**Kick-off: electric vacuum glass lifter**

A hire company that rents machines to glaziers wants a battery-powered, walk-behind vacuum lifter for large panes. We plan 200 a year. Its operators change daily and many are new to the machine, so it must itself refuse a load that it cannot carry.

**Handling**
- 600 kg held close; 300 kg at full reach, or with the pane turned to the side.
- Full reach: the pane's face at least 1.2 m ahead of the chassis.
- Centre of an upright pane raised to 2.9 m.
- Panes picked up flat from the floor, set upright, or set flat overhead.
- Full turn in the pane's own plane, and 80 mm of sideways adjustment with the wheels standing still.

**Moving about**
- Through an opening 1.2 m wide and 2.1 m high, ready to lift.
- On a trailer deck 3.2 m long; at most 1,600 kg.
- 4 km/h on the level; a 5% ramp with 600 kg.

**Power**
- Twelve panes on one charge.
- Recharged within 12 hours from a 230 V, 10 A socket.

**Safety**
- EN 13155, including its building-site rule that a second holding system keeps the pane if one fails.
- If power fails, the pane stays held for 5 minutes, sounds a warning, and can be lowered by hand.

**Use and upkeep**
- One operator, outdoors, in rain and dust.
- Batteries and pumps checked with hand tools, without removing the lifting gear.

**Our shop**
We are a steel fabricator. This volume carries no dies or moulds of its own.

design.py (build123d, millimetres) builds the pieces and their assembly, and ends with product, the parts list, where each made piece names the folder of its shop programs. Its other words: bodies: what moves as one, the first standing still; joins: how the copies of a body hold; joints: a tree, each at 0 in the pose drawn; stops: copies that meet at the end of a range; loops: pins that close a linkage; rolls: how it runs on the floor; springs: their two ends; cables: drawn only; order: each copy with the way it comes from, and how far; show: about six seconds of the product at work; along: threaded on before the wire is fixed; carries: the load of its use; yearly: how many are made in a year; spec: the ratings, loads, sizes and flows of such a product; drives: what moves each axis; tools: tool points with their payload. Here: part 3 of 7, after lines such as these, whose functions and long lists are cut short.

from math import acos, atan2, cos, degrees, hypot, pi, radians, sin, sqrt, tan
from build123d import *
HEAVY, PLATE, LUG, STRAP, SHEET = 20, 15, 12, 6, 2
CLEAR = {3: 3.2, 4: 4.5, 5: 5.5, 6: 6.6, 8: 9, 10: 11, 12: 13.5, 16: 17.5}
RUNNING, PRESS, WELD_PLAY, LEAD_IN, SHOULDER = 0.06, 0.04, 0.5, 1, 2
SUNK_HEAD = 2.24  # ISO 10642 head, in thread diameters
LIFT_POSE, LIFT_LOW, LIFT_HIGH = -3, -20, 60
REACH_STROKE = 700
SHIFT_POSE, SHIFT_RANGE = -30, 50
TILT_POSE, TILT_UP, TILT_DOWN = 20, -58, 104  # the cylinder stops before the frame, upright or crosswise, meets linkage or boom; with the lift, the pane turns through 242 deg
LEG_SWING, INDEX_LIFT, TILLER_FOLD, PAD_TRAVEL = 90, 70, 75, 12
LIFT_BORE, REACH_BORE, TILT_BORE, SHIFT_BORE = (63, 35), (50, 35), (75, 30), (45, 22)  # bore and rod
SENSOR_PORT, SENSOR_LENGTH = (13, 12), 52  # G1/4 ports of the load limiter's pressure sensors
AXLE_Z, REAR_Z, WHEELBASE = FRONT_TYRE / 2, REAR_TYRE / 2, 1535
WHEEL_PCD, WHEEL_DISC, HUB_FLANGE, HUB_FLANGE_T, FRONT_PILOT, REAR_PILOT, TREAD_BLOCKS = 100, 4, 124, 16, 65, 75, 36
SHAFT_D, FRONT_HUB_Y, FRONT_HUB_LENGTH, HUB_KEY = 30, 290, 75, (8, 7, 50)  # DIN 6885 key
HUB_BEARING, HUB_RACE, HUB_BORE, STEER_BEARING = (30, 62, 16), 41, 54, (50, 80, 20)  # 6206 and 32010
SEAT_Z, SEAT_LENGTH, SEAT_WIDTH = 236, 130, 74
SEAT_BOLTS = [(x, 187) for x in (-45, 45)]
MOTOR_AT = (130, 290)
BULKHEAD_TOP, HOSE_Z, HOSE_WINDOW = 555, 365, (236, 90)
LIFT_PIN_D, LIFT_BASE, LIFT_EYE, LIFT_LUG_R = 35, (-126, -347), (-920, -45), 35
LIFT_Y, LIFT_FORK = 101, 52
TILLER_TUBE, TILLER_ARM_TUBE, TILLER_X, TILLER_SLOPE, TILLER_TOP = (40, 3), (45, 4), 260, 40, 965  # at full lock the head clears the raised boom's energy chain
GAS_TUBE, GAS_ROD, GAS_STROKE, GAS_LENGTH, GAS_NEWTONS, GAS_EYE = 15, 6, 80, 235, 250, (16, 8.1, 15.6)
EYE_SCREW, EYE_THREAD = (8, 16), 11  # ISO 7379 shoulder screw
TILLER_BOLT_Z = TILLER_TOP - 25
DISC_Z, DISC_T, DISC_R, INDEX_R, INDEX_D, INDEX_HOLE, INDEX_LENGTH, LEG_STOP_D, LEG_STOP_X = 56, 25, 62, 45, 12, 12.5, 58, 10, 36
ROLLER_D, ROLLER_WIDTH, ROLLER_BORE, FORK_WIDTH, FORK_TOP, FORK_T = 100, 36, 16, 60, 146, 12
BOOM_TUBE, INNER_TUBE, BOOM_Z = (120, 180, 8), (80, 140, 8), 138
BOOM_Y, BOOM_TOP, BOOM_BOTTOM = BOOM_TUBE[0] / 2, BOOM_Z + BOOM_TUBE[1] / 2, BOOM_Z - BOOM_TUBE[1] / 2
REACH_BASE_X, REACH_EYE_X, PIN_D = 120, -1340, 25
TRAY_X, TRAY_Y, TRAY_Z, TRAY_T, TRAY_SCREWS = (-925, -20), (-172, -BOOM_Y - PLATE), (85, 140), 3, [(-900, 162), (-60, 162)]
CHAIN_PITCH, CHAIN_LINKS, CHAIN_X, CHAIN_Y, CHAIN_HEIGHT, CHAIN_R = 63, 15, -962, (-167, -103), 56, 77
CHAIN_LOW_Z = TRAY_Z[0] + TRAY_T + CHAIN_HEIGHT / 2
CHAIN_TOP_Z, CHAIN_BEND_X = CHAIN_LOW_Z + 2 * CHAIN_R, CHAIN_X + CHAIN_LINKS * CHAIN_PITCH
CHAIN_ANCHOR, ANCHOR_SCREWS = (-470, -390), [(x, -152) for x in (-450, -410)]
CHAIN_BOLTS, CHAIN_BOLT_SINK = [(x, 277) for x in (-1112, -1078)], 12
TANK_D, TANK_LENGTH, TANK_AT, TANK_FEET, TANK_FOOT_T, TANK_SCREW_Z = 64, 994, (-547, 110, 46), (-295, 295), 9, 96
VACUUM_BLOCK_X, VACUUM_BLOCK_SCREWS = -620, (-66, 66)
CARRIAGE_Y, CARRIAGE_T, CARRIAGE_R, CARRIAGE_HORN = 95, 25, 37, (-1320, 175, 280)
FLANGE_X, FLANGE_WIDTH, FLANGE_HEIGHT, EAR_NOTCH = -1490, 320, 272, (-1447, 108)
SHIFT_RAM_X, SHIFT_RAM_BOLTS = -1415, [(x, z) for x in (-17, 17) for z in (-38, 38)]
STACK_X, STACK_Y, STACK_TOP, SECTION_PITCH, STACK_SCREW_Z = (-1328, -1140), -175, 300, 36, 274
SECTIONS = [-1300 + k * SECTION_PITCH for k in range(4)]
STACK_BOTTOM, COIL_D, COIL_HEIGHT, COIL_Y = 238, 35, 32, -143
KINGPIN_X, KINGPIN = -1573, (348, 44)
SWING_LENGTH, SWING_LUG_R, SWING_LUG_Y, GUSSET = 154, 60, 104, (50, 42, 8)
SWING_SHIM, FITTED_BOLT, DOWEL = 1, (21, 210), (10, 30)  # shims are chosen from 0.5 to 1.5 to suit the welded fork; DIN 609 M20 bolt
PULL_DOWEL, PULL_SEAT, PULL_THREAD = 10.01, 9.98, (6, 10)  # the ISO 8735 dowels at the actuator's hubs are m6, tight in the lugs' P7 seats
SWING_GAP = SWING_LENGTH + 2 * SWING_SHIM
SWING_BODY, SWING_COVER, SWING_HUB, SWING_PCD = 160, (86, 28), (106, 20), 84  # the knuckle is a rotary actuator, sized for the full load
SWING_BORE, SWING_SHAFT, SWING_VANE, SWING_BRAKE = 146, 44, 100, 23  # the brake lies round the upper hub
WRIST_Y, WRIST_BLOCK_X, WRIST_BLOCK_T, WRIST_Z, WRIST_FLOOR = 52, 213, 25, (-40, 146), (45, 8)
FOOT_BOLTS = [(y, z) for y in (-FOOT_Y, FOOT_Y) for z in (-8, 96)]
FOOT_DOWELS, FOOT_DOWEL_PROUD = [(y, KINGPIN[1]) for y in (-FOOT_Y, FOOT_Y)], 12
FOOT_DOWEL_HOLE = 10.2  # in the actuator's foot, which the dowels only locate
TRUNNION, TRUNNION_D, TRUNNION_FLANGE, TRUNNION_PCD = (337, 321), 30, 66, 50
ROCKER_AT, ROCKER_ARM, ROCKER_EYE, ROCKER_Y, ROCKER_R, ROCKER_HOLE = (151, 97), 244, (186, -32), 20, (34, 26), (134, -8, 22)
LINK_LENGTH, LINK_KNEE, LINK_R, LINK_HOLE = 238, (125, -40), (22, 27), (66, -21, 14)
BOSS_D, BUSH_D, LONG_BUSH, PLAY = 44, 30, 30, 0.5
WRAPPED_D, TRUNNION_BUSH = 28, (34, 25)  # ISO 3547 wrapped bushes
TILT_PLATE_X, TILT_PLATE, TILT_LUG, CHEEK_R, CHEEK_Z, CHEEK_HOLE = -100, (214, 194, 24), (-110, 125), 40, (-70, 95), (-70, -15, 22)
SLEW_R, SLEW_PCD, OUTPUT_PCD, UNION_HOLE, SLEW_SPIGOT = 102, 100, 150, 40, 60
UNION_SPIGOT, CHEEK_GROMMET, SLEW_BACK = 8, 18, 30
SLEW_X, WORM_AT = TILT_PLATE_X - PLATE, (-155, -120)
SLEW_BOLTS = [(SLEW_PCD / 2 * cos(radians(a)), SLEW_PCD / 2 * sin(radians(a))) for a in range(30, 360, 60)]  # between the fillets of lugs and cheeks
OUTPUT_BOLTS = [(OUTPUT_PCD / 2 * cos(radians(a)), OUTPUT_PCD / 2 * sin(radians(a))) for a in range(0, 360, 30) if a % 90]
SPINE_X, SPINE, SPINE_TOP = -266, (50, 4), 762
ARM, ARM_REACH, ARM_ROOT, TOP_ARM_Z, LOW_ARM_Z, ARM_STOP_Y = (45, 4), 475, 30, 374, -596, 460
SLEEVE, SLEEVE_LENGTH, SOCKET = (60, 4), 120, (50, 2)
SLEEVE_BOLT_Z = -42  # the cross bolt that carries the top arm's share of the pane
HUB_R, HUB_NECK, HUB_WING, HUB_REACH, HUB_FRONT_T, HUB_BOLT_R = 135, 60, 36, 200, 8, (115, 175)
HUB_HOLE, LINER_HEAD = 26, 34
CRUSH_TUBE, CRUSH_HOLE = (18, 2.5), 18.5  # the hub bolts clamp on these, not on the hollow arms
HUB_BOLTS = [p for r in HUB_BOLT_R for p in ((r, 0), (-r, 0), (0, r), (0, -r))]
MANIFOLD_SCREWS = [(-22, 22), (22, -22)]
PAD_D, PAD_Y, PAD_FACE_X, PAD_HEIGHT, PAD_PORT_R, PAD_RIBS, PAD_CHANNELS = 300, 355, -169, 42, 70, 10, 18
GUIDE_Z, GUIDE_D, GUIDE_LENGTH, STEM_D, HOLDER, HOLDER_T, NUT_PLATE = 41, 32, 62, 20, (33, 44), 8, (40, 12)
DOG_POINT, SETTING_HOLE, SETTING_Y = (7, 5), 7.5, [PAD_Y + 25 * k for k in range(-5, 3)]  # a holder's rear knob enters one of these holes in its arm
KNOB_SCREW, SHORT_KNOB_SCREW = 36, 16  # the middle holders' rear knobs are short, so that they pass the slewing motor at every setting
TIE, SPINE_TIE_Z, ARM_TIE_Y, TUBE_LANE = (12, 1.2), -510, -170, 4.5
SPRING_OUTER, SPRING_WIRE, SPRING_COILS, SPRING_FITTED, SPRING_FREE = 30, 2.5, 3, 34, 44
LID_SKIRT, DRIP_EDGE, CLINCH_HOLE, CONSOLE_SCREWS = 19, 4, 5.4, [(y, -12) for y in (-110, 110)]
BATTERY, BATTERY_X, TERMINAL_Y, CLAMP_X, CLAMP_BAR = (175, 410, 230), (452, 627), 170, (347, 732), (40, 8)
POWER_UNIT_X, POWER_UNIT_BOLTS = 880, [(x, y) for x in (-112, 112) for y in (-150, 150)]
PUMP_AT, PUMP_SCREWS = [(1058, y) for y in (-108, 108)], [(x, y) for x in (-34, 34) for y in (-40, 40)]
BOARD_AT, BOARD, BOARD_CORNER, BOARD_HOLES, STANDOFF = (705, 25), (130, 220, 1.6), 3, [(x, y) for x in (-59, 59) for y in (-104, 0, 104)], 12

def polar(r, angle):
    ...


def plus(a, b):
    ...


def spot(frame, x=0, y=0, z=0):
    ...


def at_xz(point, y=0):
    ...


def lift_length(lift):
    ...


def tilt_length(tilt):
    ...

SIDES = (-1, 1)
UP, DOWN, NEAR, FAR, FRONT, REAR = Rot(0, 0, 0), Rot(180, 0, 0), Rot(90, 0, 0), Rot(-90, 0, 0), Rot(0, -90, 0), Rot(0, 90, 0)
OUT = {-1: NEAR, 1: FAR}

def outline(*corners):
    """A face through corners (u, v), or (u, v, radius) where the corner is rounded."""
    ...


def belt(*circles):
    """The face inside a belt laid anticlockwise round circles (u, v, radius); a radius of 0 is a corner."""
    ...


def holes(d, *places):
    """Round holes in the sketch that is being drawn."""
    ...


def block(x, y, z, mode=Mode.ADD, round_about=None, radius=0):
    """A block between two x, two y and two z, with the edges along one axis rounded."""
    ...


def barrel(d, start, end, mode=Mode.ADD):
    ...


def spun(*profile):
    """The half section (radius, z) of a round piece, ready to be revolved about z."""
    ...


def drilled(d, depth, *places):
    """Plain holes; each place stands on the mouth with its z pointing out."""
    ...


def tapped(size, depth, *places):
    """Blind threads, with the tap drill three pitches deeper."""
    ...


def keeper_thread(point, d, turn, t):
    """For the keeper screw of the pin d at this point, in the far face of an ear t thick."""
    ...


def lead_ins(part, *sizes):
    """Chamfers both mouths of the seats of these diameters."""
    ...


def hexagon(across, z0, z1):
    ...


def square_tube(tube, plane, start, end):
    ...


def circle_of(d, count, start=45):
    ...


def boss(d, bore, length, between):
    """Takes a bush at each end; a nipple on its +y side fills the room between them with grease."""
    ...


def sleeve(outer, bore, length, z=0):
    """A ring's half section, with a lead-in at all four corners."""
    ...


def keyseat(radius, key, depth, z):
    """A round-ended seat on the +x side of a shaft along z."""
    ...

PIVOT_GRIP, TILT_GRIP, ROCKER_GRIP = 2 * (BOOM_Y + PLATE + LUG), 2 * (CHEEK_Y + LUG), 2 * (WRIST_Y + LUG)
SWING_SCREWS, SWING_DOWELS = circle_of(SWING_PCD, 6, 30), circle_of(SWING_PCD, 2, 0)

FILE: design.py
def make_wrist_floor():
    with BuildPart() as p:
        with BuildSketch():
            with Locations((WRIST_FLOOR[0], 0)):
                Rectangle(WRIST_BLOCK_X - WRIST_FLOOR[0], 2 * WRIST_Y, align=(Align.MIN, Align.CENTER))
        extrude(amount=WRIST_FLOOR[1])
    return p.part


def make_tilt_boss():
    return boss(BOSS_D, BUSH_D, ROCKER_GRIP, 2 * WRIST_Y)


def make_rocker_boss():
    return boss(BOSS_D, BUSH_D, 2 * (WRIST_Y - PLAY), 2 * ROCKER_Y)


def make_trunnion_pin():
    r, flange, length, c = (TRUNNION_D - RUNNING) / 2, TRUNNION_FLANGE / 2, LUG + TRUNNION_BUSH[1], LEAD_IN
    with BuildPart() as p:
        revolve(spun((0, -length), (r - c, -length), (r, c - length), (r, 0), (flange, 0), (flange, STRAP - c), (flange - c, STRAP), (0, STRAP)), Axis.Z)
        drilled(CLEAR[6], STRAP, *[Pos(*at, STRAP) for at in circle_of(TRUNNION_PCD, 4)])
    return p.part


def make_rocker_plate():
    with BuildPart() as p:
        with BuildSketch(Plane.XZ):
            add(belt((0, 0, ROCKER_R[0]), (*ROCKER_EYE, ROCKER_R[1]), (ROCKER_ARM, 0, ROCKER_R[1])))
            holes(BOSS_D + WELD_PLAY, (0, 0))
            holes(PIN_D, ROCKER_EYE)
            holes(WRAPPED_D, (ROCKER_ARM, 0))
            holes(ROCKER_HOLE[2], ROCKER_HOLE[:2])
        extrude(amount=LUG / 2, both=True)
        keeper_thread(ROCKER_EYE, PIN_D, 180, LUG)
        lead_ins(p, PIN_D, WRAPPED_D)
    return p.part


def make_tilt_link():
    ends = [(0, 0), (LINK_LENGTH, 0)]
    with BuildPart() as p:
        with BuildSketch(Plane.XZ) as s:
            for end in ends:
                add(belt((*end, LINK_R[0]), (*LINK_KNEE, LINK_R[1])))
            fillet(s.vertices().sort_by_distance((LINK_KNEE[0], LINK_KNEE[1] + LINK_R[1], 0))[0], 60)
            holes(PIN_D, *ends)
            holes(LINK_HOLE[2], LINK_HOLE[:2])
        extrude(amount=LUG / 2, both=True)
        for end, turn in zip(ends, (0, 180)):
            keeper_thread(end, PIN_D, turn, LUG)
        lead_ins(p, PIN_D)
    return p.part


def make_tilt_plate():
    with BuildPart() as p:
        with BuildSketch(Plane.YZ):
            RectangleRounded(*TILT_PLATE)
            holes(UNION_HOLE, (0, 0))
            holes(CLEAR[12], *SLEW_BOLTS)
        extrude(amount=-PLATE)
        lead_ins(p, UNION_HOLE)
    return p.part


def make_tilt_cheek():
    with BuildPart() as p:
        with BuildSketch(Plane.XZ):
            add(belt((TILT_PLATE_X, CHEEK_Z[0], 0), (TILT_PLATE_X + 22, CHEEK_Z[0], 0), (0, 0, CHEEK_R), (TILT_PLATE_X + 30, CHEEK_Z[1], 0), (TILT_PLATE_X, CHEEK_Z[1], 0)))
            holes(PIN_D, (0, 0))
            holes(CHEEK_HOLE[2], CHEEK_HOLE[:2])
        extrude(amount=LUG / 2, both=True)
        keeper_thread((0, 0), PIN_D, 180, LUG)
        lead_ins(p, PIN_D)
    return p.part


def make_tilt_lug():
    with BuildPart() as p:
        with BuildSketch(Plane.XZ):
            add(belt((TILT_PLATE_X, 41, 0), (TILT_PLATE_X + 30, 65, 0), (*TILT_LUG, ROCKER_R[1] - 1), (SLEW_X, SLEW_R - 2, 0), (SLEW_X, TILT_PLATE[1] / 2, 0), (TILT_PLATE_X, TILT_PLATE[1] / 2, 0)))
            holes(WRAPPED_D, TILT_LUG)
        extrude(amount=LUG / 2, both=True)
        lead_ins(p, WRAPPED_D)
    return p.part


# ================================================================ pad frame
def hub_shape():
    Circle(HUB_R)
    RectangleRounded(2 * HUB_NECK, 2 * HUB_REACH, 15)
    RectangleRounded(2 * HUB_REACH, 2 * HUB_WING, 15)


def hub_corners(sketch):
    return [v for v in sketch.vertices() if abs(hypot(v.X, v.Y) - HUB_R) < 0.01 and v.X * v.Y]


def make_rear_hub_plate():
    with BuildPart() as p:
        with BuildSketch(Plane.YZ) as s:
            hub_shape()
            fillet(hub_corners(s), 25)
            holes(SLEW_SPIGOT + WELD_PLAY, (0, 0))
            holes(CLEAR[12], *OUTPUT_BOLTS)
            holes(12, *HUB_BOLTS)
        extrude(amount=LUG)
    return p.part


def make_front_hub_plate():
    with BuildPart() as p:
        with BuildSketch(Plane.YZ) as s:
            hub_shape()
            fillet(hub_corners(s), 25)
            holes(LINER_HEAD, (0, 0))
            holes(CLEAR[12], *HUB_BOLTS)
            holes(5, *MANIFOLD_SCREWS)
        extrude(amount=-HUB_FRONT_T)
    return p.part


def make_spine():
    with BuildPart() as p:
        square_tube(SPINE, Plane.XY, LOW_ARM_Z + ARM[0] / 2, SPINE_TOP)
        drilled(CRUSH_HOLE, SPINE[0], *[Pos(SPINE[0] / 2, 0, z) * REAR for y, z in HUB_BOLTS if z])
        drilled(HUB_HOLE, SPINE[0], Pos(SPINE[0] / 2, 0, 0) * REAR)
        drilled(CLEAR[12], SPINE[0], Pos(0, SPINE[0] / 2, TOP_ARM_Z + SLEEVE_BOLT_Z) * FAR)
    return p.part


def setting_holes(*sides):
    drilled(SETTING_HOLE, ARM[1], *[Pos(ARM[0] / 2, s * y, 0) * REAR for s in sides for y in SETTING_Y])


def make_low_arm():
    with BuildPart() as p:
        square_tube(ARM, Plane.ZX, -ARM_REACH, ARM_REACH)
        drilled(CLEAR[8], ARM[0], *[Pos(ARM[0] / 2, s * ARM_STOP_Y, 0) * REAR for s in SIDES])
        setting_holes(*SIDES)
    return p.part


def make_top_arm():
    with BuildPart() as p:
        square_tube(ARM, Plane.ZX, ARM_ROOT, ARM_REACH)
        drilled(CLEAR[8], ARM[0], Pos(ARM[0] / 2, ARM_STOP_Y, 0) * REAR)
        setting_holes(1)
    return p.part


def make_middle_arm():
    with BuildPart() as p:
        square_tube(ARM, Plane.ZX, ARM_ROOT, ARM_REACH)
        drilled(CLEAR[8], ARM[0], Pos(ARM[0] / 2, ARM_STOP_Y, 0) * REAR)
        setting_holes(1)
        drilled(CRUSH_HOLE, ARM[0], *[Pos(ARM[0] / 2, r, 0) * REAR for r in HUB_BOLT_R])
    return p.part


def make_arm_socket():
    with BuildPart() as p:
        square_tube(SOCKET, Plane.ZX, ARM_ROOT, HUB_REACH)
        drilled(CRUSH_HOLE, SOCKET[0], *[Pos(SOCKET[0] / 2, r, 0) * REAR for r in HUB_BOLT_R])
    return p.part


def make_crush_tube():
    d, wall = CRUSH_TUBE
    with BuildPart() as p:
        with BuildSketch():
            Circle(d / 2)
            holes(d - 2 * wall, (0, 0))
        extrude(amount=SPINE[0])
    return p.part


SLEEVE_X = SLEEVE[1] - (SLEEVE[0] - SPINE[0]) / 2  # its knob draws it against the spine's back


def make_arm_sleeve():
    with BuildPart() as p:
        square_tube(SLEEVE, Plane.XY, -SLEEVE_LENGTH / 2, SLEEVE_LENGTH / 2)
        drilled(CLEAR[10], SLEEVE[1], Pos(-SLEEVE[0] / 2, 0, 0) * FRONT)
        drilled(CLEAR[12], SLEEVE[0], Pos(-SLEEVE_X, SLEEVE[0] / 2, SLEEVE_BOLT_Z) * FAR)
    return p.part


def make_holder_cheek():
    half, top = HOLDER
    with BuildPart() as p:
        with BuildSketch(Plane.XZ):
            add(outline((-half, -half, 8), (half + 3, -half, 8), (half + 3, top, 3), (-half, top, 3)))
            with Locations((PLAY, 0)):
                RectangleRounded(ARM[0] + 2 * PLAY, ARM[0] + 2 * PLAY, 5, mode=Mode.SUBTRACT)
        extrude(amount=HOLDER_T / 2, both=True)
    return p.part


def nut_plate(width):
    with BuildPart() as p:
        with BuildSketch(Plane.YZ):
            Rectangle(width, NUT_PLATE[0])
            holes(10, (0, 0))
        extrude(amount=NUT_PLATE[1])
    return p.part


def make_holder_nut_plate():
    return nut_plate(GUIDE_D)


def make_sleeve_nut_plate():
    return nut_plate(NUT_PLATE[0])


def make_stem_guide():
    with BuildPart() as p:
        revolve(sleeve(GUIDE_D, STEM_D, GUIDE_LENGTH, -GUIDE_LENGTH / 2), Axis.Z)
    return p.part


STEM_FOOT, SPRING_SEAT = PAD_FACE_X + PAD_HEIGHT, -GUIDE_LENGTH / 2 - SPRING_FITTED
STEM_THREADS = (20, 28)  # M16 into the pad, and for the nut


def make_pad_stem():
    r, end, stop = (STEM_D - 0.1) / 2, GUIDE_LENGTH / 2, -GUIDE_LENGTH / 2 - PAD_TRAVEL
    tip, tail = STEM_FOOT - STEM_THREADS[0], end + STEM_THREADS[1]
    with BuildPart() as p:
        revolve(spun((0, tip), (6.5, tip), (8, tip + 1.5), (8, STEM_FOOT - 3), (6.5, STEM_FOOT - 3), (6.5, STEM_FOOT), (12, STEM_FOOT), (12, SPRING_SEAT - 4), (SPRING_OUTER / 2, SPRING_SEAT - 4), (SPRING_OUTER / 2, SPRING_SEAT),
                     (11.5, SPRING_SEAT), (11.5, stop), (r, stop), (r, end - 0.5), (r - 0.5, end), (6.5, end), (6.5, end + 3), (8, end + 3), (8, tail - 1.5), (6.5, tail), (0, tail)), Axis.Z)
    return p.part


def make_pad_spring():
    with BuildPart() as p:
        with BuildSketch():
            Circle(SPRING_OUTER / 2)
            holes(SPRING_OUTER - 2 * SPRING_WIRE, (0, 0))
        extrude(amount=SPRING_FITTED)
    return p.part


# ================================================================ bought: fasteners and bearings
ACROSS_FLATS = {6: 10, 8: 13, 10: 16, 12: 18, 16: 24, 20: 30}


def cap_screw(size, length):
    head = {4: 7, 5: 8.5, 6: 10, 8: 13, 10: 16, 12: 18, 16: 24}[size]
    with BuildPart() as p:
        barrel(size, (0, 0, -length), (0, 0, 0))
        barrel(head, (0, 0, 0), (0, 0, size))
        extrude(Pos(0, 0, size / 2) * outline(*circle_of(size * 0.95, 6, 0)), size, mode=Mode.SUBTRACT)
    return p.part


def hex_bolt(size, length):
    with BuildPart() as p:
        barrel(size, (0, 0, -length), (0, 0, 0))
        hexagon(ACROSS_FLATS[size], 0, {8: 5.3, 10: 6.4, 12: 7.5, 16: 10, 20: 12.5}[size])
    return p.part


def button_screw(size, length):
    head, height = {3: (5.6, 2.4), 4: (7.6, 2.2), 6: (10.5, 3.3), 8: (14, 4.4)}[size]
    with BuildPart() as p:
        revolve(spun((0, -length), (size / 2, -length), (size / 2, 0), (head / 2, 0), (head / 2, height / 4), (head / 3, height * 0.85), (head / 5, height), (0, height)), Axis.Z)
    return p.part


def sunk_screw(size, length):
    head = SUNK_HEAD * size / 2
    with BuildPart() as p:
        revolve(spun((0, -length), (size / 2, -length), (size / 2, size / 2 - head), (head, 0), (0, 0)), Axis.Z)
        extrude(Pos(0, 0, -size / 3) * outline(*circle_of(size * 0.72, 6, 0)), size, mode=Mode.SUBTRACT)
    return p.part


def nut(size, locking=True):
    body, total, collar = {6: (5.2, 7, 9.4), 8: (6.8, 9.2, 12.2), 12: (10.8, 14.4, 16.9), 16: (14.8, 19.6, 22.6), 20: (18, 24, 28.2)}[size]
    with BuildPart() as p:
        hexagon(ACROSS_FLATS[size], 0, body)
        flat = ACROSS_FLATS[size] / 2
        revolve(spun((0, 0), (flat, 0), (flat * 1.2, flat * 0.16), (flat * 1.2, body), (0, body)), Axis.Z, mode=Mode.INTERSECT)
        if locking:
            barrel(collar, (0, 0, body), (0, 0, total))
        Hole(size / 2)
    return p.part


def make_clinch_nut():
    with BuildPart() as p:
        revolve(spun((2, -0.9), (CLINCH_HOLE / 2, -0.9), (CLINCH_HOLE / 2, 0), (3.95, 0), (3.95, 2), (2, 2)), Axis.Z)
    return p.part


def make_grease_nipple():
    with BuildPart() as p:
        hexagon(7, 0, 3)
        revolve(spun((0, -5.5), (3, -5.5), (3, 3), (2, 4), (2, 5.5), (3.25, 7), (2, 10), (0, 10)), Axis.Z)
    return p.part


def ring(bore, outer, width):
    with BuildPart() as p:
        barrel(outer, (0, 0, 0), (0, 0, width))
        if bore:
            Hole(bore / 2)
    return p.part


def race(bore, outer):
    """One ring of a wheel bearing."""
    with BuildPart() as p:
        revolve(sleeve(outer, bore, HUB_BEARING[2]), Axis.Z)
    return p.part


def lip_seal(shaft, outer, width):
    """Its lip, on the +z side, is drawn into the shaft."""
    r, lip = outer / 2, shaft / 2 - 0.2
    with BuildPart() as p:
        revolve(spun((lip + 1, 0), (r, 0), (r, width), (lip + 1, width), (lip, width - 1), (lip + 1, width / 2)), Axis.Z)
    return p.part


def stud_bolt(length):
    with BuildPart() as p:
        barrel(16, (0, 0, -length), (0, 0, 0))
    return p.part


def make_dowel(d=DOWEL[0]):
    r, length = d / 2, DOWEL[1]
    with BuildPart() as p:
        revolve(spun((0, 0), (r - 1, 0), (r, 1), (r, length - 1), (r - 1, length), (0, length)), Axis.Z)
    return p.part


def make_pull_dowel():
    """A screw or slide hammer in its outer end draws it out of a blind hole."""
    with BuildPart() as p:
        add(make_dowel(PULL_DOWEL))
        tapped(*PULL_THREAD, Pos(0, 0, DOWEL[1]))
    return p.part


FITTED_SHANK = SWING_GAP + 2 * PLATE - 3


def make_tie_bolt():
    with BuildPart() as p:
        barrel(20, (0, 0, -FITTED_BOLT[1]), (0, 0, 0))
        barrel(FITTED_BOLT[0], (0, 0, -FITTED_SHANK), (0, 0, 0))
        hexagon(ACROSS_FLATS[20], 0, 12.5)
    return p.part


def tapered_ring(rim_d):
    """The cone or the cup of a tapered roller bearing, which is pressed toward -z."""
    width = STEER_BEARING[2]
    with BuildPart() as p:
        revolve(spun((rim_d / 2, 0), (rim_d / 2, width), (35, width), (30, 0)), Axis.Z)
    return p.part


def key(size):
    """A parallel key that lies along z and stands on x = 0."""
    with BuildPart() as p:
        with BuildSketch(Plane.YZ):
            SlotOverall(size[2], size[0], rotation=90)
        extrude(amount=size[1])
    return p.part


def knob(point=None, screw=KNOB_SCREW):
    """Its screw's end lies on z = 0."""
    with BuildPart() as p:
        if point:
            barrel(point[0], (0, 0, -point[1]), (0, 0, 0))
        barrel(10, (0, 0, 0), (0, 0, screw))
        barrel(18, (0, 0, screw), (0, 0, screw + 18))
        with BuildSketch(Plane.XY.offset(screw + 16)):
            Circle(18)
            holes(14, *circle_of(42, 5))
        extrude(amount=12)
    return p.part


def cable_tie(tube):
    """Round a square tube along z, and the vacuum tubes that lie on its -x face."""
    (size, wall), (width, t) = tube, TIE
    corner, lane = size / 2 - 2 * wall, -(size / 2 + TUBE_LANE)
    round_them = [(corner, -corner, 2 * wall), (corner, corner, 2 * wall), (-corner, corner, 2 * wall), (lane, TUBE_LANE, TUBE_LANE), (lane, -TUBE_LANE, TUBE_LANE), (-corner, -corner, 2 * wall)]
    with BuildPart() as p:
        with BuildSketch():
            add(belt(*[(x, y, r + t) for x, y, r in round_them]))
            add(belt(*round_them), mode=Mode.SUBTRACT)
        extrude(amount=width / 2, both=True)
    return p.part


def make_index_pin():
    with BuildPart() as p:
        revolve(spun((0, -INDEX_LENGTH), (4.5, -INDEX_LENGTH), (INDEX_D / 2, 3 - INDEX_LENGTH), (INDEX_D / 2, 0), (9, 0), (9, 74), (0, 74)), Axis.Z)
        barrel(11, (0, -42, 68), (0, 42, 68))
    return p.part


SHOULDER_LENGTH = ROLLER_WIDTH + 2 + FORK_T


def make_roller_axle():
    with BuildPart() as p:
        barrel(12, (0, 0, -SHOULDER_LENGTH - 16), (0, 0, 0))
        barrel(ROLLER_BORE - 0.15, (0, 0, -SHOULDER_LENGTH), (0, 0, 0))
        barrel(24, (0, 0, 0), (0, 0, 11))
    return p.part


def make_board_standoff():
    with BuildPart() as p:
        hexagon(5.5, 0, STANDOFF)
        barrel(3, (0, 0, -6), (0, 0, 0))
        drilled(3, 7, Pos(0, 0, STANDOFF))
    return p.part


def grommet(hole, bore, t):
    """For a wall that lies between z = 0 and t."""
    r, lip = hole / 2, hole / 2 + 1.5
    with BuildPart() as p:
        revolve(spun((bore / 2, -2), (lip, -2), (lip, 0), (r, 0), (r, t), (lip, t), (lip, t + 2), (bore / 2, t + 2)), Axis.Z)
    return p.part


def make_edge_trim():
    w, h = HOSE_WINDOW
    with BuildPart() as p:
        for grow, start, length in ((0, 0, HEAVY), (5, -2, 2), (5, HEAVY, 2)):
            with BuildSketch(Plane.YZ.offset(start)):
                RectangleRounded(w + 2 * grow, h + 2 * grow, 20 + grow)
                RectangleRounded(w - 4, h - 4, 18, mode=Mode.SUBTRACT)
            extrude(amount=length)
    return p.part


def make_spine_liner():
    """Leads the vacuum tubes through the spine; its head lies in the front hub plate, under the manifold."""
    with BuildPart() as p:
        barrel(HUB_HOLE, (0, 0, 0), (0, 0, SPINE[0]))
        barrel(LINER_HEAD, (0, 0, SPINE[0]), (0, 0, SPINE[0] + HUB_FRONT_T))
        Hole(HUB_HOLE / 2 - 2)
    return p.part


# ================================================================ bought: wheels, axle and tiller head
def rim(flange_d, width, middle, disc_y, pilot):
    flange, seat, a, b = flange_d / 2, flange_d / 2 - 16, middle - width / 2 + 5, middle + width / 2 - 5
    well, hole = seat - 12, pilot / 2 + 0.25
    with BuildPart() as p:
        revolve(spun((flange, a), (flange, a + 5), (seat, a + 5), (seat, b - 5), (flange, b - 5), (flange, b, 2), (seat - 2, b, 6), (seat - 4, b - 22), (well, b - 28),
                     (well, disc_y + WHEEL_DISC, 4), (hole, disc_y + WHEEL_DISC), (hole, disc_y), (seat - 4, disc_y), (seat - 4, a)), Axis.Z)
        drilled(CLEAR[12], WHEEL_DISC, *[Pos(*at, disc_y + WHEEL_DISC) for at in circle_of(WHEEL_PCD, 4, 0)])
        barrel(9, (*polar(seat - 6, 45), b - 26), (*polar(seat - 20, 45), b - 2))
    return p.part


def tyre(d, width, flange_d, middle, grooves, blocks=0):
    r, half, flange = d / 2, width / 2, flange_d / 2
    wall = [(flange - 16, half - 10), (flange, half - 10), (flange + 2, half - 5), ((r + flange) / 2, half, 60), (r - 3, half - 6, 14), (r, half / 3, 100)]
    with BuildPart() as p:
        revolve(spun(*[(u, middle - v, *rest) for u, v, *rest in wall], *[(u, middle + v, *rest) for u, v, *rest in wall[::-1]]), Axis.Z)
        for v in grooves:
            revolve(spun((r - 7, middle + v - 2), (r + 1, middle + v - 2), (r + 1, middle + v + 2), (r - 7, middle + v + 2)), Axis.Z, mode=Mode.SUBTRACT)
        if blocks:
            edges = [-half, *grooves, half]
            sipes = [Rot(0, 0, (k + row / 2) * 360 / blocks) * Pos(r - 6 - 10 * (row in (0, len(grooves))), -2, middle + a) * Solid.make_box(20, 4, b - a)
                     for row, (a, b) in enumerate(zip(edges, edges[1:])) for k in range(blocks)]
            add(sipes, mode=Mode.SUBTRACT)
    return p.part

def make_transaxle():
    """Case with differential, motor and brake."""
    end, (mx, mz) = FRONT_HUB_Y - 14, MOTOR_AT
    with BuildPart() as p:
        barrel(70, (0, -end, AXLE_Z), (0, end, AXLE_Z))
        extrude(Plane.XZ.offset(-130) * belt((0, AXLE_Z, 85), (mx, mz, 62)), 110)
        barrel(115, (mx, -160, mz), (mx, 20, mz))
        barrel(100, (mx, -205, mz), (mx, -160, mz))
        for y in (-110, -60):
            barrel(12, (mx, y, mz), (mx, y, mz + 72))
        for s in SIDES:
            block((-62, 62), sorted((s * 160, s * 216)), (AXLE_Z, SEAT_Z))
            drilled(12, 26, *[Pos(x, s * y, SEAT_Z) for x, y in SEAT_BOLTS])
            drilled(40, 120, Pos(0, s * end, AXLE_Z) * OUT[s])
    return p.part


HUB_KEY_Y = FRONT_HUB_Y + FRONT_HUB_LENGTH / 2


def make_half_shaft():
    end = FRONT_HUB_Y + FRONT_HUB_LENGTH - 1
    with BuildPart() as p:
        barrel(39.9, (0, 0, FRONT_HUB_Y - 133.8), (0, 0, FRONT_HUB_Y))
        barrel(SHAFT_D - 0.02, (0, 0, FRONT_HUB_Y), (0, 0, end))
        drilled(10, 22, Pos(0, 0, end))
        keyseat(SHAFT_D / 2, HUB_KEY, 4, HUB_KEY_Y)
    return p.part


def make_tiller_head():
    half = [(24, 0), (128, 52, 10), (60, 110, 30), (52, 218, 18)]
    with BuildPart() as p:
        with BuildSketch(Plane.YZ):
            add(outline(*half, *[(-y, *rest) for y, *rest in half[::-1]]))
        extrude(amount=34, both=True)
        spigot = TILLER_TUBE[0] / 2 - TILLER_TUBE[1]
        block((-spigot + 0.3, spigot), (-spigot + 0.3, spigot - 0.3), (-50, 0), Mode.ADD, Axis.Z, 5)
        drilled(8, 18, Pos(spigot, 0, TILLER_BOLT_Z - TILLER_TOP) * REAR)
        for s in SIDES:
            block((-22, 22), sorted((s * 50, s * 70)), (132, 200), Mode.SUBTRACT)
            block((-13, 13), sorted((s * 20, s * 135)), (12, 39), Mode.SUBTRACT)
    return p.part


def make_throttle():
    with BuildPart() as p:
        barrel(43, (0, 50, 166), (0, 76, 166))
        block((-16, 16), (50, 74), (134, 198), Mode.ADD, Axis.Y, 12)
    return p.part


def make_belly_button():
    with BuildPart() as p:
        with BuildSketch(Plane.YZ.offset(-26)):
            add(outline((-36, 218), (36, 218), (28, 238, 14), (-28, 238, 14)))
        extrude(amount=60)
    return p.part


def make_horn_button():
    with BuildPart() as p:
        with BuildSketch():
            RectangleRounded(40, 88, 12)
        extrude(amount=5)
        fillet(p.faces().sort_by(Axis.Z)[-1].edges(), 3)
    return p.part


def make_creep_button():
    with BuildPart() as p:
        revolve(spun((0, 0), (19, 0), (19, 4, 3), (0, 4)), Axis.Z)
        add([Pos(*at, 3) * Solid.make_cylinder(3, 1) for at in circle_of(18, 4)], mode=Mode.SUBTRACT)
    return p.part


def make_tiller_grip():
    with BuildPart() as p:
        with BuildLine(Plane.YZ):
            FilletPolyline((76, 166), (205, 166), (205, 85), (140, 25.5), (20, 25.5), radius=42)
        with BuildSketch(Plane((0, 76, 166), z_dir=(0, 1, 0))):
            Circle(13)
        sweep()
    return p.part


# ================================================================ bought: cylinders and drives; a rod leaves toward -x
def eye(d, pin_d, width):
    barrel(d, (0, -width / 2, 0), (0, width / 2, 0))
    barrel(pin_d, (0, -width, 0), (0, width, 0), Mode.SUBTRACT)


def along(d, x0, x1, mode=Mode.ADD):
    barrel(d, (x0, 0, 0), (x1, 0, 0), mode)


PISTON, SEAL_GAP = 28, 0.1
LIFT_CAP, LIFT_PISTON, LIFT_GLAND = 50, 38, 46
LIFT_STROKE = lift_length(LIFT_HIGH) - lift_length(LIFT_LOW)
LIFT_VALVE_X, LIFT_VALVE_TOP = -330, 84
LIFT_SENSOR = Pos(LIFT_VALVE_X - 45, 0, 72) * FRONT  # this port lies between the piston and the load-holding valve


def make_lift_barrel():
    gland = LIFT_CAP + LIFT_STROKE + LIFT_PISTON
    with BuildPart() as p:
        along(76, -gland - LIFT_GLAND, -38)
        block((-40, 0), (-22, 22), (-24, 24))
        eye(66, LIFT_PIN_D, LIFT_FORK - 2)
        block((LIFT_VALVE_X - 45, LIFT_VALVE_X + 45), (-24, 24), (32, LIFT_VALVE_TOP), Mode.ADD, Axis.X, 4)
        barrel(10, (-gland + 10, 0, 54), (-70, 0, 54))
        for x in (-gland + 10, -70):
            barrel(18, (x, 0, 34), (x, 0, 62))
        along(LIFT_BORE[0], -gland, -LIFT_CAP, Mode.SUBTRACT)
        along(LIFT_BORE[1], -gland - LIFT_GLAND, -gland, Mode.SUBTRACT)
        drilled(*SENSOR_PORT, LIFT_SENSOR)
    return p.part


def make_lowering_knob():
    """Opens a throttled seat valve past the load-holding valve: with both open, the boom sinks without current."""
    with BuildPart() as p:
        hexagon(19, 0, 5)
        revolve(spun((0, 5), (5, 5), (5, 8), (12, 8), (12, 16, 2), (0, 16)), Axis.Z)
    return p.part


def make_lift_rod():
    end = lift_length(LIFT_LOW) - LIFT_CAP
    with BuildPart() as p:
        along(LIFT_BORE[1] - SEAL_GAP, 20, end)
        along(LIFT_BORE[0] - SEAL_GAP, end - LIFT_PISTON, end)
        eye(64, LIFT_PIN_D, LIFT_FORK - 2)
    return p.part


GAS_NECK, GAS_BORE, GAS_PISTON, GAS_GLAND = 20, 12, 8, 16
GAS_MOUTH = GAS_NECK + GAS_STROKE + 4  # from the rod's eye, fully out


def gas_eye(side):
    """An end of the gas spring, whose neck lies to that side along x."""
    along(10, 0, side * GAS_NECK)
    eye(*GAS_EYE)


def make_gas_strut_rod():
    end = GAS_MOUTH + GAS_GLAND
    with BuildPart() as p:
        gas_eye(-1)
        along(GAS_ROD - SEAL_GAP, -end, -GAS_NECK)
        along(GAS_BORE - SEAL_GAP, -end - GAS_PISTON, -end)
    return p.part


def make_gas_strut_tube():
    mouth = GAS_LENGTH - GAS_MOUTH
    with BuildPart() as p:
        gas_eye(1)
        along(GAS_TUBE, GAS_NECK, mouth)
        along(GAS_BORE, mouth - GAS_GLAND - GAS_PISTON - GAS_STROKE, mouth - GAS_GLAND, Mode.SUBTRACT)
        along(GAS_ROD, mouth - GAS_GLAND, mouth, Mode.SUBTRACT)
    return p.part


def make_eye_screw():
    d, length = EYE_SCREW
    with BuildPart() as p:
        barrel(6, (0, 0, -EYE_THREAD), (0, 0, 0))
        barrel(d, (0, 0, 0), (0, 0, length))
        barrel(13, (0, 0, length), (0, 0, length + 5.5))
        extrude(Pos(0, 0, length + 2) * outline(*circle_of(4.6, 6, 0)), 4, mode=Mode.SUBTRACT)
    return p.part


REACH_CAP = 45


def make_reach_barrel():
    gland = REACH_CAP + REACH_STROKE + PISTON
    with BuildPart() as p:
        along(58, -gland - 40, -20)
        block((-42, 26), (-34, 34), (-28, 60))
        eye(50, PIN_D, BOOM_TUBE[0] - 2 * BOOM_TUBE[2] - 1)
        barrel(10, (-gland + 10, 0, 42), (-30, 0, 42))
        barrel(16, (-gland + 10, 0, 26), (-gland + 10, 0, 49))
        along(REACH_BORE[0], -gland, -REACH_CAP, Mode.SUBTRACT)
        along(REACH_BORE[1], -gland - 40, -gland, Mode.SUBTRACT)
    return p.part


def make_reach_rod():
    end = REACH_BASE_X - REACH_EYE_X - REACH_CAP
    with BuildPart() as p:
        along(REACH_BORE[1] - SEAL_GAP, 15, end)
        along(REACH_BORE[0] - SEAL_GAP, end - PISTON, end)
        eye(50, PIN_D, INNER_TUBE[0] - 2 * INNER_TUBE[2] - 1)
    return p.part


TILT_GLAND, TILT_STROKE = 20, tilt_length(TILT_DOWN) - tilt_length(TILT_UP)
TILT_VALVE, TILT_VALVE_Y, TILT_PORT_Z, FITTING = (20, 80, 74), 32, 60, 22  # valve and ports stay under the spine when the head is tilted right up
TRUNNION_SOCKETS = [Pos(0, s * (WRIST_Y - 1), 0) * OUT[s] for s in SIDES]
TILT_PORTS = [Pos(x - 14 * s, -TILT_VALVE_Y, TILT_PORT_Z) * NEAR for x, s in zip(TILT_VALVE, SIDES)]
TILT_CARTRIDGES = [Pos(x, 13 - TILT_VALVE_Y, TILT_PORT_Z) * turn for x, turn in zip(TILT_VALVE, (FRONT, REAR))]


def make_tilt_barrel():
    floor = TILT_GLAND + TILT_STROKE + PISTON
    with BuildPart() as p:
        revolve(outline((-64, 0), (-64, 32), (-58, 38), (-26, 38), (-26, 42.5), (floor + 30, 42.5, 12), (floor + 30, 0)), Axis.X)
        block((-26, 26), (1 - WRIST_Y, WRIST_Y - 1), (-43, 43), Mode.ADD, Axis.X, 14)
        block(TILT_VALVE[:2], (-TILT_VALVE_Y, TILT_VALVE_Y), (32, TILT_VALVE[2]), Mode.ADD, Axis.X, 4)
        barrel(10, (TILT_VALVE[1], 0, 58), (floor, 0, 58))
        barrel(18, (floor, 0, 39), (floor, 0, 65))
        along(TILT_BORE[0], TILT_GLAND, floor, Mode.SUBTRACT)
        along(TILT_BORE[1], -64, TILT_GLAND, Mode.SUBTRACT)
        drilled(*TRUNNION_BUSH, *TRUNNION_SOCKETS)
    return p.part


def make_tilt_rod():
    start = tilt_length(TILT_DOWN) + TILT_GLAND
    with BuildPart() as p:
        along(TILT_BORE[1] - SEAL_GAP, 15, start)
        along(TILT_BORE[0] - SEAL_GAP, start, start + PISTON)
        block((0, 42), (PLAY - ROCKER_Y, ROCKER_Y - PLAY), (-22, 22), Mode.ADD, Axis.X, 8)
        eye(48, WRAPPED_D, 2 * (ROCKER_Y - PLAY))
    return p.part


def make_tilt_fitting():
    with BuildPart() as p:
        hexagon(19, 0, 12)
        barrel(17, (0, 0, 12), (0, 0, FITTING))
    return p.part


def make_tilt_cartridge():
    """The cap of one half of the load-holding valve."""
    with BuildPart() as p:
        hexagon(19, 0, 10)
        revolve(spun((0, 10), (7, 10), (7, 20, 3), (0, 20)), Axis.Z)
    return p.part


SHIFT_BARREL, SHIFT_GLAND = 245, 60


def make_shift_barrel():
    """Stands on its flange, z outward; the load-holding valve sits beside its cap."""
    with BuildPart() as p:
        block((-28, 28), (-50, 50), (0, 12), Mode.ADD, Axis.Z, 8)
        barrel(54, (0, 0, 0), (0, 0, SHIFT_BARREL - 55))
        for k in range(9):
            barrel(58, (0, 0, 74 + 13 * k), (0, 0, 82 + 13 * k))
        barrel(56, (0, 0, SHIFT_BARREL - 55), (0, 0, SHIFT_BARREL))
        barrel(SHIFT_BORE[0], (0, 0, SHIFT_GLAND), (0, 0, SHIFT_GLAND + 2 * SHIFT_RANGE + PISTON), Mode.SUBTRACT)
        barrel(SHIFT_BORE[1], (0, 0, 0), (0, 0, SHIFT_GLAND), Mode.SUBTRACT)
        drilled(CLEAR[8], 12, *[Pos(*at, 12) for at in SHIFT_RAM_BOLTS])
    return p.part


def make_shift_valve():
    with BuildPart() as p:
        block((28, 130), (-30, 30), (SHIFT_BARREL - 52, SHIFT_BARREL), Mode.ADD, Axis.Z, 3)
        for x, y in ((45, -14), (45, 14), (110, -14)):
            barrel(13, (x, y, SHIFT_BARREL), (x, y, SHIFT_BARREL + 6))
    return p.part


SHIFT_ROD_END = FLANGE_WIDTH / 2 - PLATE


def make_shift_ram_rod():
    """From the far ear's inner face, z toward the barrel."""
    piston = SHIFT_ROD_END + SHIFT_RANGE + CARRIAGE_Y + SHIFT_GLAND
    with BuildPart() as p:
        barrel(16, (0, 0, -PLATE - 24), (0, 0, 0))
        barrel(SHIFT_BORE[1] - SEAL_GAP, (0, 0, 0), (0, 0, piston))
        barrel(SHIFT_BORE[0] - SEAL_GAP, (0, 0, piston), (0, 0, piston + PISTON))
    return p.part


SWING_FOOT, SWING_BRAKE_Z = WRIST_BLOCK_X + WRIST_BLOCK_T - KINGPIN[0], SWING_LENGTH / 2 - 1 - SWING_BRAKE
VANE_Z = [SWING_HUB[1] - SWING_LENGTH / 2 + z for z in (0, SWING_VANE)]
FOOT_HOLES = [Pos(SWING_FOOT, y, z - KINGPIN[1]) * FRONT for y, z in FOOT_BOLTS]
SWING_HOLES, SWING_DOWEL_HOLES = [[flip * Pos(*at, SWING_LENGTH / 2) for flip in (DOWN, UP) for at in circle] for circle in (SWING_SCREWS, SWING_DOWELS)]
SWING_SWITCH = Pos(SWING_FOOT + 12, 0, SWING_LENGTH / 2 - 7)  # closed while the head points ahead


def make_swing_housing():
    half = SWING_LENGTH / 2 - 4
    with BuildPart() as p:
        barrel(SWING_BODY, (0, 0, -half), (0, 0, half))
        block((SWING_FOOT, -10), (-60, 60), (3 - half, half - 3))
        with BuildSketch(Plane.XZ):
            SlotOverall(*SWING_COVER, rotation=90)
        extrude(amount=SWING_BODY / 2 + PLAY)
        Hole(SWING_SHAFT / 2)
        for s, z in zip(SIDES, VANE_Z):
            barrel(SWING_HUB[0], (0, 0, z), (0, 0, s * half), Mode.SUBTRACT)
        barrel(SWING_BODY, (0, 0, SWING_BRAKE_Z), (0, 0, half), Mode.SUBTRACT)
        drilled(16, 28, *FOOT_HOLES)
        drilled(FOOT_DOWEL_HOLE, FOOT_DOWEL_PROUD + 2, *[Pos(SWING_FOOT, y, z - KINGPIN[1]) * FRONT for y, z in FOOT_DOWELS])
    return p.part


def make_swing_brake():
    """Disc springs press 12 faces of 65 mean radius between housing and hub with 38 kN: 3.6 kN m at a friction of 0.12, where 300 kg aside ask 2.5 at most.
    5 MPa in either swing line lifts it through a shuttle valve; when the valve centres or the pump stops, it closes."""
    with BuildPart() as p:
        revolve(spun((SWING_HUB[0] / 2, 0), (SWING_BODY / 2, 0), (SWING_BODY / 2, SWING_BRAKE, 2), (SWING_HUB[0] / 2, SWING_BRAKE)), Axis.Z)
    return p.part


def make_swing_shaft():
    half = SWING_LENGTH / 2
    with BuildPart() as p:
        barrel(SWING_SHAFT - SEAL_GAP, (0, 0, -half), (0, 0, half))
        for s, z in zip(SIDES, VANE_Z):
            barrel(SWING_HUB[0] - SEAL_GAP, (0, 0, z + s * SEAL_GAP), (0, 0, s * half))
        Hole(FITTED_BOLT[0] / 2)
        drilled(12, 17, *SWING_HOLES)
        drilled(PULL_DOWEL, 16, *SWING_DOWEL_HOLES)
    return p.part


OUTPUT_X = SPINE_X + SPINE[0] / 2 + LUG
MOTOR_PORTS, MOTOR_PORT_Z = (-20, 20), 155
WORM_NIPPLES = [Pos(*WORM_AT, z) * Rot(0, 0, 15) * NEAR * Pos(0, 0, 41) for z in (-40, 50)]


def make_slew_housing():
    """The rotary union's spigot centres it in the tilt plate."""
    (wx, wy), face, tip, pilot = WORM_AT, OUTPUT_X + 24, SLEW_X + UNION_SPIGOT, (UNION_HOLE - RUNNING) / 2
    with BuildPart() as p:
        revolve(outline((tip, 0), (tip, pilot - LEAD_IN), (tip - LEAD_IN, pilot), (SLEW_X, pilot), (SLEW_X, SLEW_R), (face, SLEW_R, 8), (face, 60), (SLEW_X - SLEW_BACK, 60), (SLEW_X - SLEW_BACK, 0)), Axis.X)
        barrel(76, (wx, wy, -78), (wx, wy, 96))
        block((wx - 34, wx + 34), (wy, -70), (-62, 62))
        barrel(56, (wx, wy, -92), (wx, wy, -78))
        block((wx - 38, wx + 38), (wy - 38, wy + 38), (96, 112), Mode.ADD, Axis.Z, 12)
        barrel(64, (wx, wy, 112), (wx, wy, 134))
        block((wx - 36, wx + 36), (wy - 40, wy + 32), (134, 176), Mode.ADD, Axis.Z, 8)
        barrel(76, (wx, wy, 176), (wx, wy, 242))
        for x, y in circle_of(58, 6):
            barrel(11, (wx + x, wy + y, 242), (wx + x, wy + y, 249))
        barrel(82, (wx, wy, 66), (wx, wy, 78))
        for place in WORM_NIPPLES:
            barrel(16, spot(place, z=-8), spot(place))
        drilled(6, 7, *WORM_NIPPLES)
        drilled(12, 26, *[Pos(SLEW_X, y, z) * REAR for y, z in SLEW_BOLTS])
    return p.part


def make_slew_output():
    x, back = OUTPUT_X, SLEW_X - SLEW_BACK - SEAL_GAP
    with BuildPart() as p:
        revolve(outline((x - 6, 0), (x - 6, SLEW_SPIGOT / 2), (x, SLEW_SPIGOT / 2), (x, 90), (x + 23.9, 90), (x + 23.9, 59.95), (back, 59.95), (back, 0)), Axis.X)
        drilled(12, 22, *[Pos(x, y, z) * FRONT for y, z in OUTPUT_BOLTS])
    return p.part


# ================================================================ bought: hydraulics and vacuum
FLOW_PLUG = (-96, -18, 170)  # the flow valve's amplifier
ROD_SIDE_SENSOR = Pos(40, 14, 262)  # on the lift section, in the line to the cylinders' rod sides


def make_power_unit():
    """Tank, manifold with gear pump and proportional flow valve, two valve sections, motor and start relay."""
    with BuildPart() as p:
        block((-125, 125), (-170, 170), (0, 6))
        block((-100, 100), (45, 212), (6, 206), Mode.ADD, Axis.Y, 10)
        barrel(44, (-50, 170, 206), (-50, 170, 236))
        block((-65, 65), (-45, 45), (6, 170))
        block((-50, 70), (-58, 40), (170, 262), Mode.ADD, Axis.X, 4)
        for y in (-32, 14):
            barrel(40, (-105, y, 222), (-50, y, 222))
        barrel(44, (-120, 0, 110), (-65, 0, 110))
        block((-114, -78), (-18, 18), (128, FLOW_PLUG[2]), Mode.ADD, Axis.Z, 4)
        barrel(126, (0, -214, 90), (0, -45, 90))
        barrel(48, (0, -175, 172), (0, -105, 172))
        for y in (-160, -120):
            barrel(10, (0, y, 172), (0, y, 210))
        drilled(CLEAR[8], 6, *[Pos(*at, 6) for at in POWER_UNIT_BOLTS])
        drilled(*SENSOR_PORT, ROD_SIDE_SENSOR)
    return p.part


def make_vacuum_pump():
    with BuildPart() as p:
        block((-42, 42), (-50, 50), (0, 4))
        block((-26, 26), (-32, 32), (4, 80))
        barrel(56, (0, 32, 44), (0, 108, 44))
        block((-28, 28), (-32, 32), (80, 104), Mode.ADD, Axis.Z, 12)
        drilled(13, 10, Pos(0, 0, 104))
        drilled(CLEAR[6], 4, *[Pos(*at, 4) for at in PUMP_SCREWS])
    return p.part


FILTER_TOP = 66


def make_vacuum_filter():
    with BuildPart() as p:
        barrel(13, (0, 0, -8), (0, 0, 0))
        hexagon(19, 0, 18)
        block((-14, 14), (-14, 14), (18, 48))
        barrel(26, (-44, 0, 33), (-14, 0, 33))
        barrel(14, (0, 0, 48), (0, 0, FILTER_TOP))
    return p.part


def make_vacuum_tank():
    """Along x about its own axis, with its feet toward +y."""
    r, half, reach, screw = TANK_D / 2, TANK_LENGTH / 2, TANK_AT[1] - BOOM_Y, TANK_SCREW_Z - TANK_AT[2]
    with BuildPart() as p:
        revolve(outline((-half, 0), (-half, r, 16), (half, r, 16), (half, 0)), Axis.X)
        for x in TANK_FEET:
            along(TANK_D + 6, x - 22, x + 22)
            block((x - 16, x + 16), (0, reach), (-4, 30))
            block((x - 16, x + 16), (reach - TANK_FOOT_T, reach), (30, screw + 12))
        block((-12, 12), (0, reach - 1), (4, 28))
        drilled(CLEAR[8], TANK_FOOT_T, *[Pos(x, reach, screw) * FAR for x in TANK_FEET])
    return p.part


def make_vacuum_block():
    """For each circuit a detented valve that joins the pads to the tank or to the air; a pump switch on its tank side, a danger switch and a gauge on its pad side."""
    with BuildPart() as p:
        block((-78, 78), (-30, 30), (0, 5))
        block((-55, 55), (-34, 34), (5, 100), Mode.ADD, Axis.Y, 5)
        for x in (-27, 27):
            barrel(44, (x, 0, 100), (x, 0, 120))
            barrel(13, (1.5 * x, -34, 88), (1.5 * x, -38, 88))
        for y in (-19, 19):
            barrel(26, (55, y, 84), (110, y, 84))
        drilled(CLEAR[6], 5, *[Pos(x, 0, 5) for x in VACUUM_BLOCK_SCREWS])
    return p.part


CARTRIDGES = [x + SECTION_PITCH / 2 for x in SECTIONS]
COIL_Z = [STACK_BOTTOM - 7 - COIL_HEIGHT / 2 - k * (COIL_HEIGHT + 1) for k in range(2)]


def make_valve_stack():
    """A manifold with four size 08 cartridges (3/4-16 UNF) that hang between its bolts, each with two coils and their plugs."""
    (x0, x1), inner, outer = STACK_X, CHAIN_Y[1], STACK_Y
    with BuildPart() as p:
        block((x0, x1), (outer, inner), (STACK_BOTTOM, STACK_TOP))
        for x in CARTRIDGES:
            barrel(22, (x, COIL_Y, STACK_BOTTOM), (x, COIL_Y, COIL_Z[-1] - COIL_HEIGHT / 2 - 8))
            for z in COIL_Z:
                barrel(COIL_D, (x, COIL_Y, z - COIL_HEIGHT / 2), (x, COIL_Y, z + COIL_HEIGHT / 2))
                block((x - 14, x + 14), (outer - 20, COIL_Y), (z - 14, z + 14), Mode.ADD, Axis.Y, 5)
        drilled(CLEAR[8], inner - outer, *[Pos(x, outer, STACK_SCREW_Z) * NEAR for x in SECTIONS])
    return p.part


ELBOW_REACH = 48


def hose_elbow(rise):
    with BuildPart() as p:
        hexagon(19, 0, 16)
        with BuildLine(Plane.XZ):
            FilletPolyline((0, 16), (0, rise), (-24, rise), radius=11)
        with BuildSketch(Plane.XY.offset(16)):
            Circle(5)
        sweep()
        barrel(17, (-22, 0, rise), (-ELBOW_REACH, 0, rise))
    return p.part


def chain_band(x0, x1, z):
    """A straight run of links, with the gaps between their cross bars, their seams and their pin caps."""
    (y0, y1), half = CHAIN_Y, CHAIN_HEIGHT / 2
    block((x0, x1), (y0 + 1.5, y1), (z - half, z + half))
    pins = [x for k in range(CHAIN_LINKS + 1) if x0 + 10 < (x := CHAIN_BEND_X - k * CHAIN_PITCH) <= x1]
    add([Pos(x - 52, y0 + 9, z + s * half - 8) * Solid.make_box(40, y1 - y0 - 17, 16) for x in pins if x - 52 > x0 for s in SIDES], mode=Mode.SUBTRACT)
    add([Pos(x - 33, y0, z - half) * Solid.make_box(2, 4, CHAIN_HEIGHT) for x in pins if x - 33 > x0], mode=Mode.SUBTRACT)
    add([Pos(x, y0 + 2, z) * NEAR * Solid.make_cylinder(10, 2) for x in pins])


def chain_bend(z0, z1):
    (y0, y1), half, middle = CHAIN_Y, CHAIN_HEIGHT / 2, CHAIN_LOW_Z + CHAIN_R
    with BuildSketch(Plane.XZ.offset(-y1)) as bend:
        with Locations((CHAIN_BEND_X, middle)):
            Circle(CHAIN_R + half)
            Circle(CHAIN_R - half, mode=Mode.SUBTRACT)
        add(outline((CHAIN_BEND_X, z0), (CHAIN_BEND_X + 2 * CHAIN_R, z0), (CHAIN_BEND_X + 2 * CHAIN_R, z1), (CHAIN_BEND_X, z1)), mode=Mode.INTERSECT)
    extrude(bend.sketch, amount=y1 - y0 - 1.5)
    pins = [plus((CHAIN_BEND_X, middle), polar(CHAIN_R, 90 - 47 * k)) for k in (1, 2, 3)]
    add([at_xz(at, y0 + 2) * NEAR * Solid.make_cylinder(10, 2) for at in pins if z0 < at[1] < z1])


CHAIN_NOSE = (STACK_X[1] + 8, CHAIN_X - 30)
CHAIN_SPLIT = CHAIN_LOW_Z + CHAIN_HEIGHT / 2


def make_chain_upper_run():
    with BuildPart() as p:
        block(CHAIN_NOSE, CHAIN_Y, (CHAIN_TOP_Z - 30, STACK_TOP))
        chain_bend(CHAIN_SPLIT + PLAY, CHAIN_TOP_Z + CHAIN_HEIGHT)
        chain_band(CHAIN_NOSE[1], CHAIN_BEND_X, CHAIN_TOP_Z)
        drilled(CLEAR[8], CHAIN_Y[1] - CHAIN_Y[0], *[at_xz(at, CHAIN_Y[0]) * NEAR for at in CHAIN_BOLTS])
        drilled(15, CHAIN_BOLT_SINK, *[at_xz(at, CHAIN_Y[0]) * NEAR for at in CHAIN_BOLTS])
    return p.part


def make_chain_lower_run():
    floor = TRAY_Z[0] + TRAY_T
    with BuildPart() as p:
        block(CHAIN_ANCHOR, (CHAIN_Y[0], TRAY_Y[1] - TRAY_T - 3), (floor, CHAIN_SPLIT))
        chain_bend(floor, CHAIN_SPLIT)
        chain_band(CHAIN_ANCHOR[1], CHAIN_BEND_X, CHAIN_LOW_Z)
        drilled(CLEAR[6], CHAIN_HEIGHT, *[Pos(*at, CHAIN_SPLIT) for at in ANCHOR_SCREWS])
        drilled(14, CHAIN_HEIGHT - 12, *[Pos(*at, CHAIN_SPLIT) for at in ANCHOR_SCREWS])
    return p.part


def make_pad_manifold():
    """One gallery for each circuit, with an inlet from behind and three open outlets: a pad that leaks shows at its circuit's switch and gauge."""
    with BuildPart() as p:
        block((-30, 30), (-30, 30), (0, 20), Mode.ADD, Axis.Z, 6)
        drilled(CLEAR[5], 20, *[Pos(z, y, 20) for y, z in MANIFOLD_SCREWS])
        for s in SIDES:
            barrel(7, (-30, 10 * s, 10), (30, 10 * s, 10), Mode.SUBTRACT)
            barrel(6, (0, 3.5 * s, -2), (0, 10 * s, 10), Mode.SUBTRACT)
            barrel(6, (8 * s, 17 * s, 22), (8 * s, 10 * s, 10), Mode.SUBTRACT)
    return p.part


def make_pad_rubber():
    """Sealing lip, ring ribs and radial channels; the face looks toward -z."""
    r, ribs = PAD_D / 2, []
    for k in range(PAD_RIBS):
        ribs += [(24 + 11 * k, 4), (25 + 11 * k, 1), (30 + 11 * k, 1), (31 + 11 * k, 4)]
    with BuildPart() as p:
        revolve(spun((11, 4), *ribs, (r - 12, 4), (r - 6, 0), (r, 0), (r, 3), (r - 10, 12), (11, 12)), Axis.Z)
        add([Rot(0, 0, k * 360 / PAD_CHANNELS) * Pos(20, -1.5, 0) * Solid.make_box(r - 35, 3, 4) for k in range(PAD_CHANNELS)], mode=Mode.SUBTRACT)
        drilled(6, 12, Pos(0, PAD_PORT_R, 12))
    return p.part


PAD_PORT_TOP = 36


def make_pad_disc():
    with BuildPart() as p:
        revolve(spun((0, 2), (11, 2), (11, 12), (PAD_D / 2 - 14, 12), (PAD_D / 2 - 14, 16), (30, 20), (24, 24), (24, PAD_HEIGHT), (0, PAD_HEIGHT)), Axis.Z)
        barrel(14, (0, PAD_PORT_R, 14), (0, PAD_PORT_R, PAD_PORT_TOP))
        drilled(6, PAD_PORT_TOP, Pos(0, PAD_PORT_R, PAD_PORT_TOP))
        drilled(16, 24, Pos(0, 0, PAD_HEIGHT))
    return p.part


# ================================================================ bought: electrics, all
def make_battery():
    (x, y, z) = BATTERY
    with BuildPart() as p:
        block((-x / 2, x / 2), (-y / 2, y / 2), (0, z), Mode.ADD, Axis.Z, 8)
        for s in SIDES:
            barrel(18, (0, s * TERMINAL_Y, z), (0, s * TERMINAL_Y, z + 14))
    return p.part


LOCK_WASHER, LUG_T, LUG_REACH = 0.6, 0.8, 17
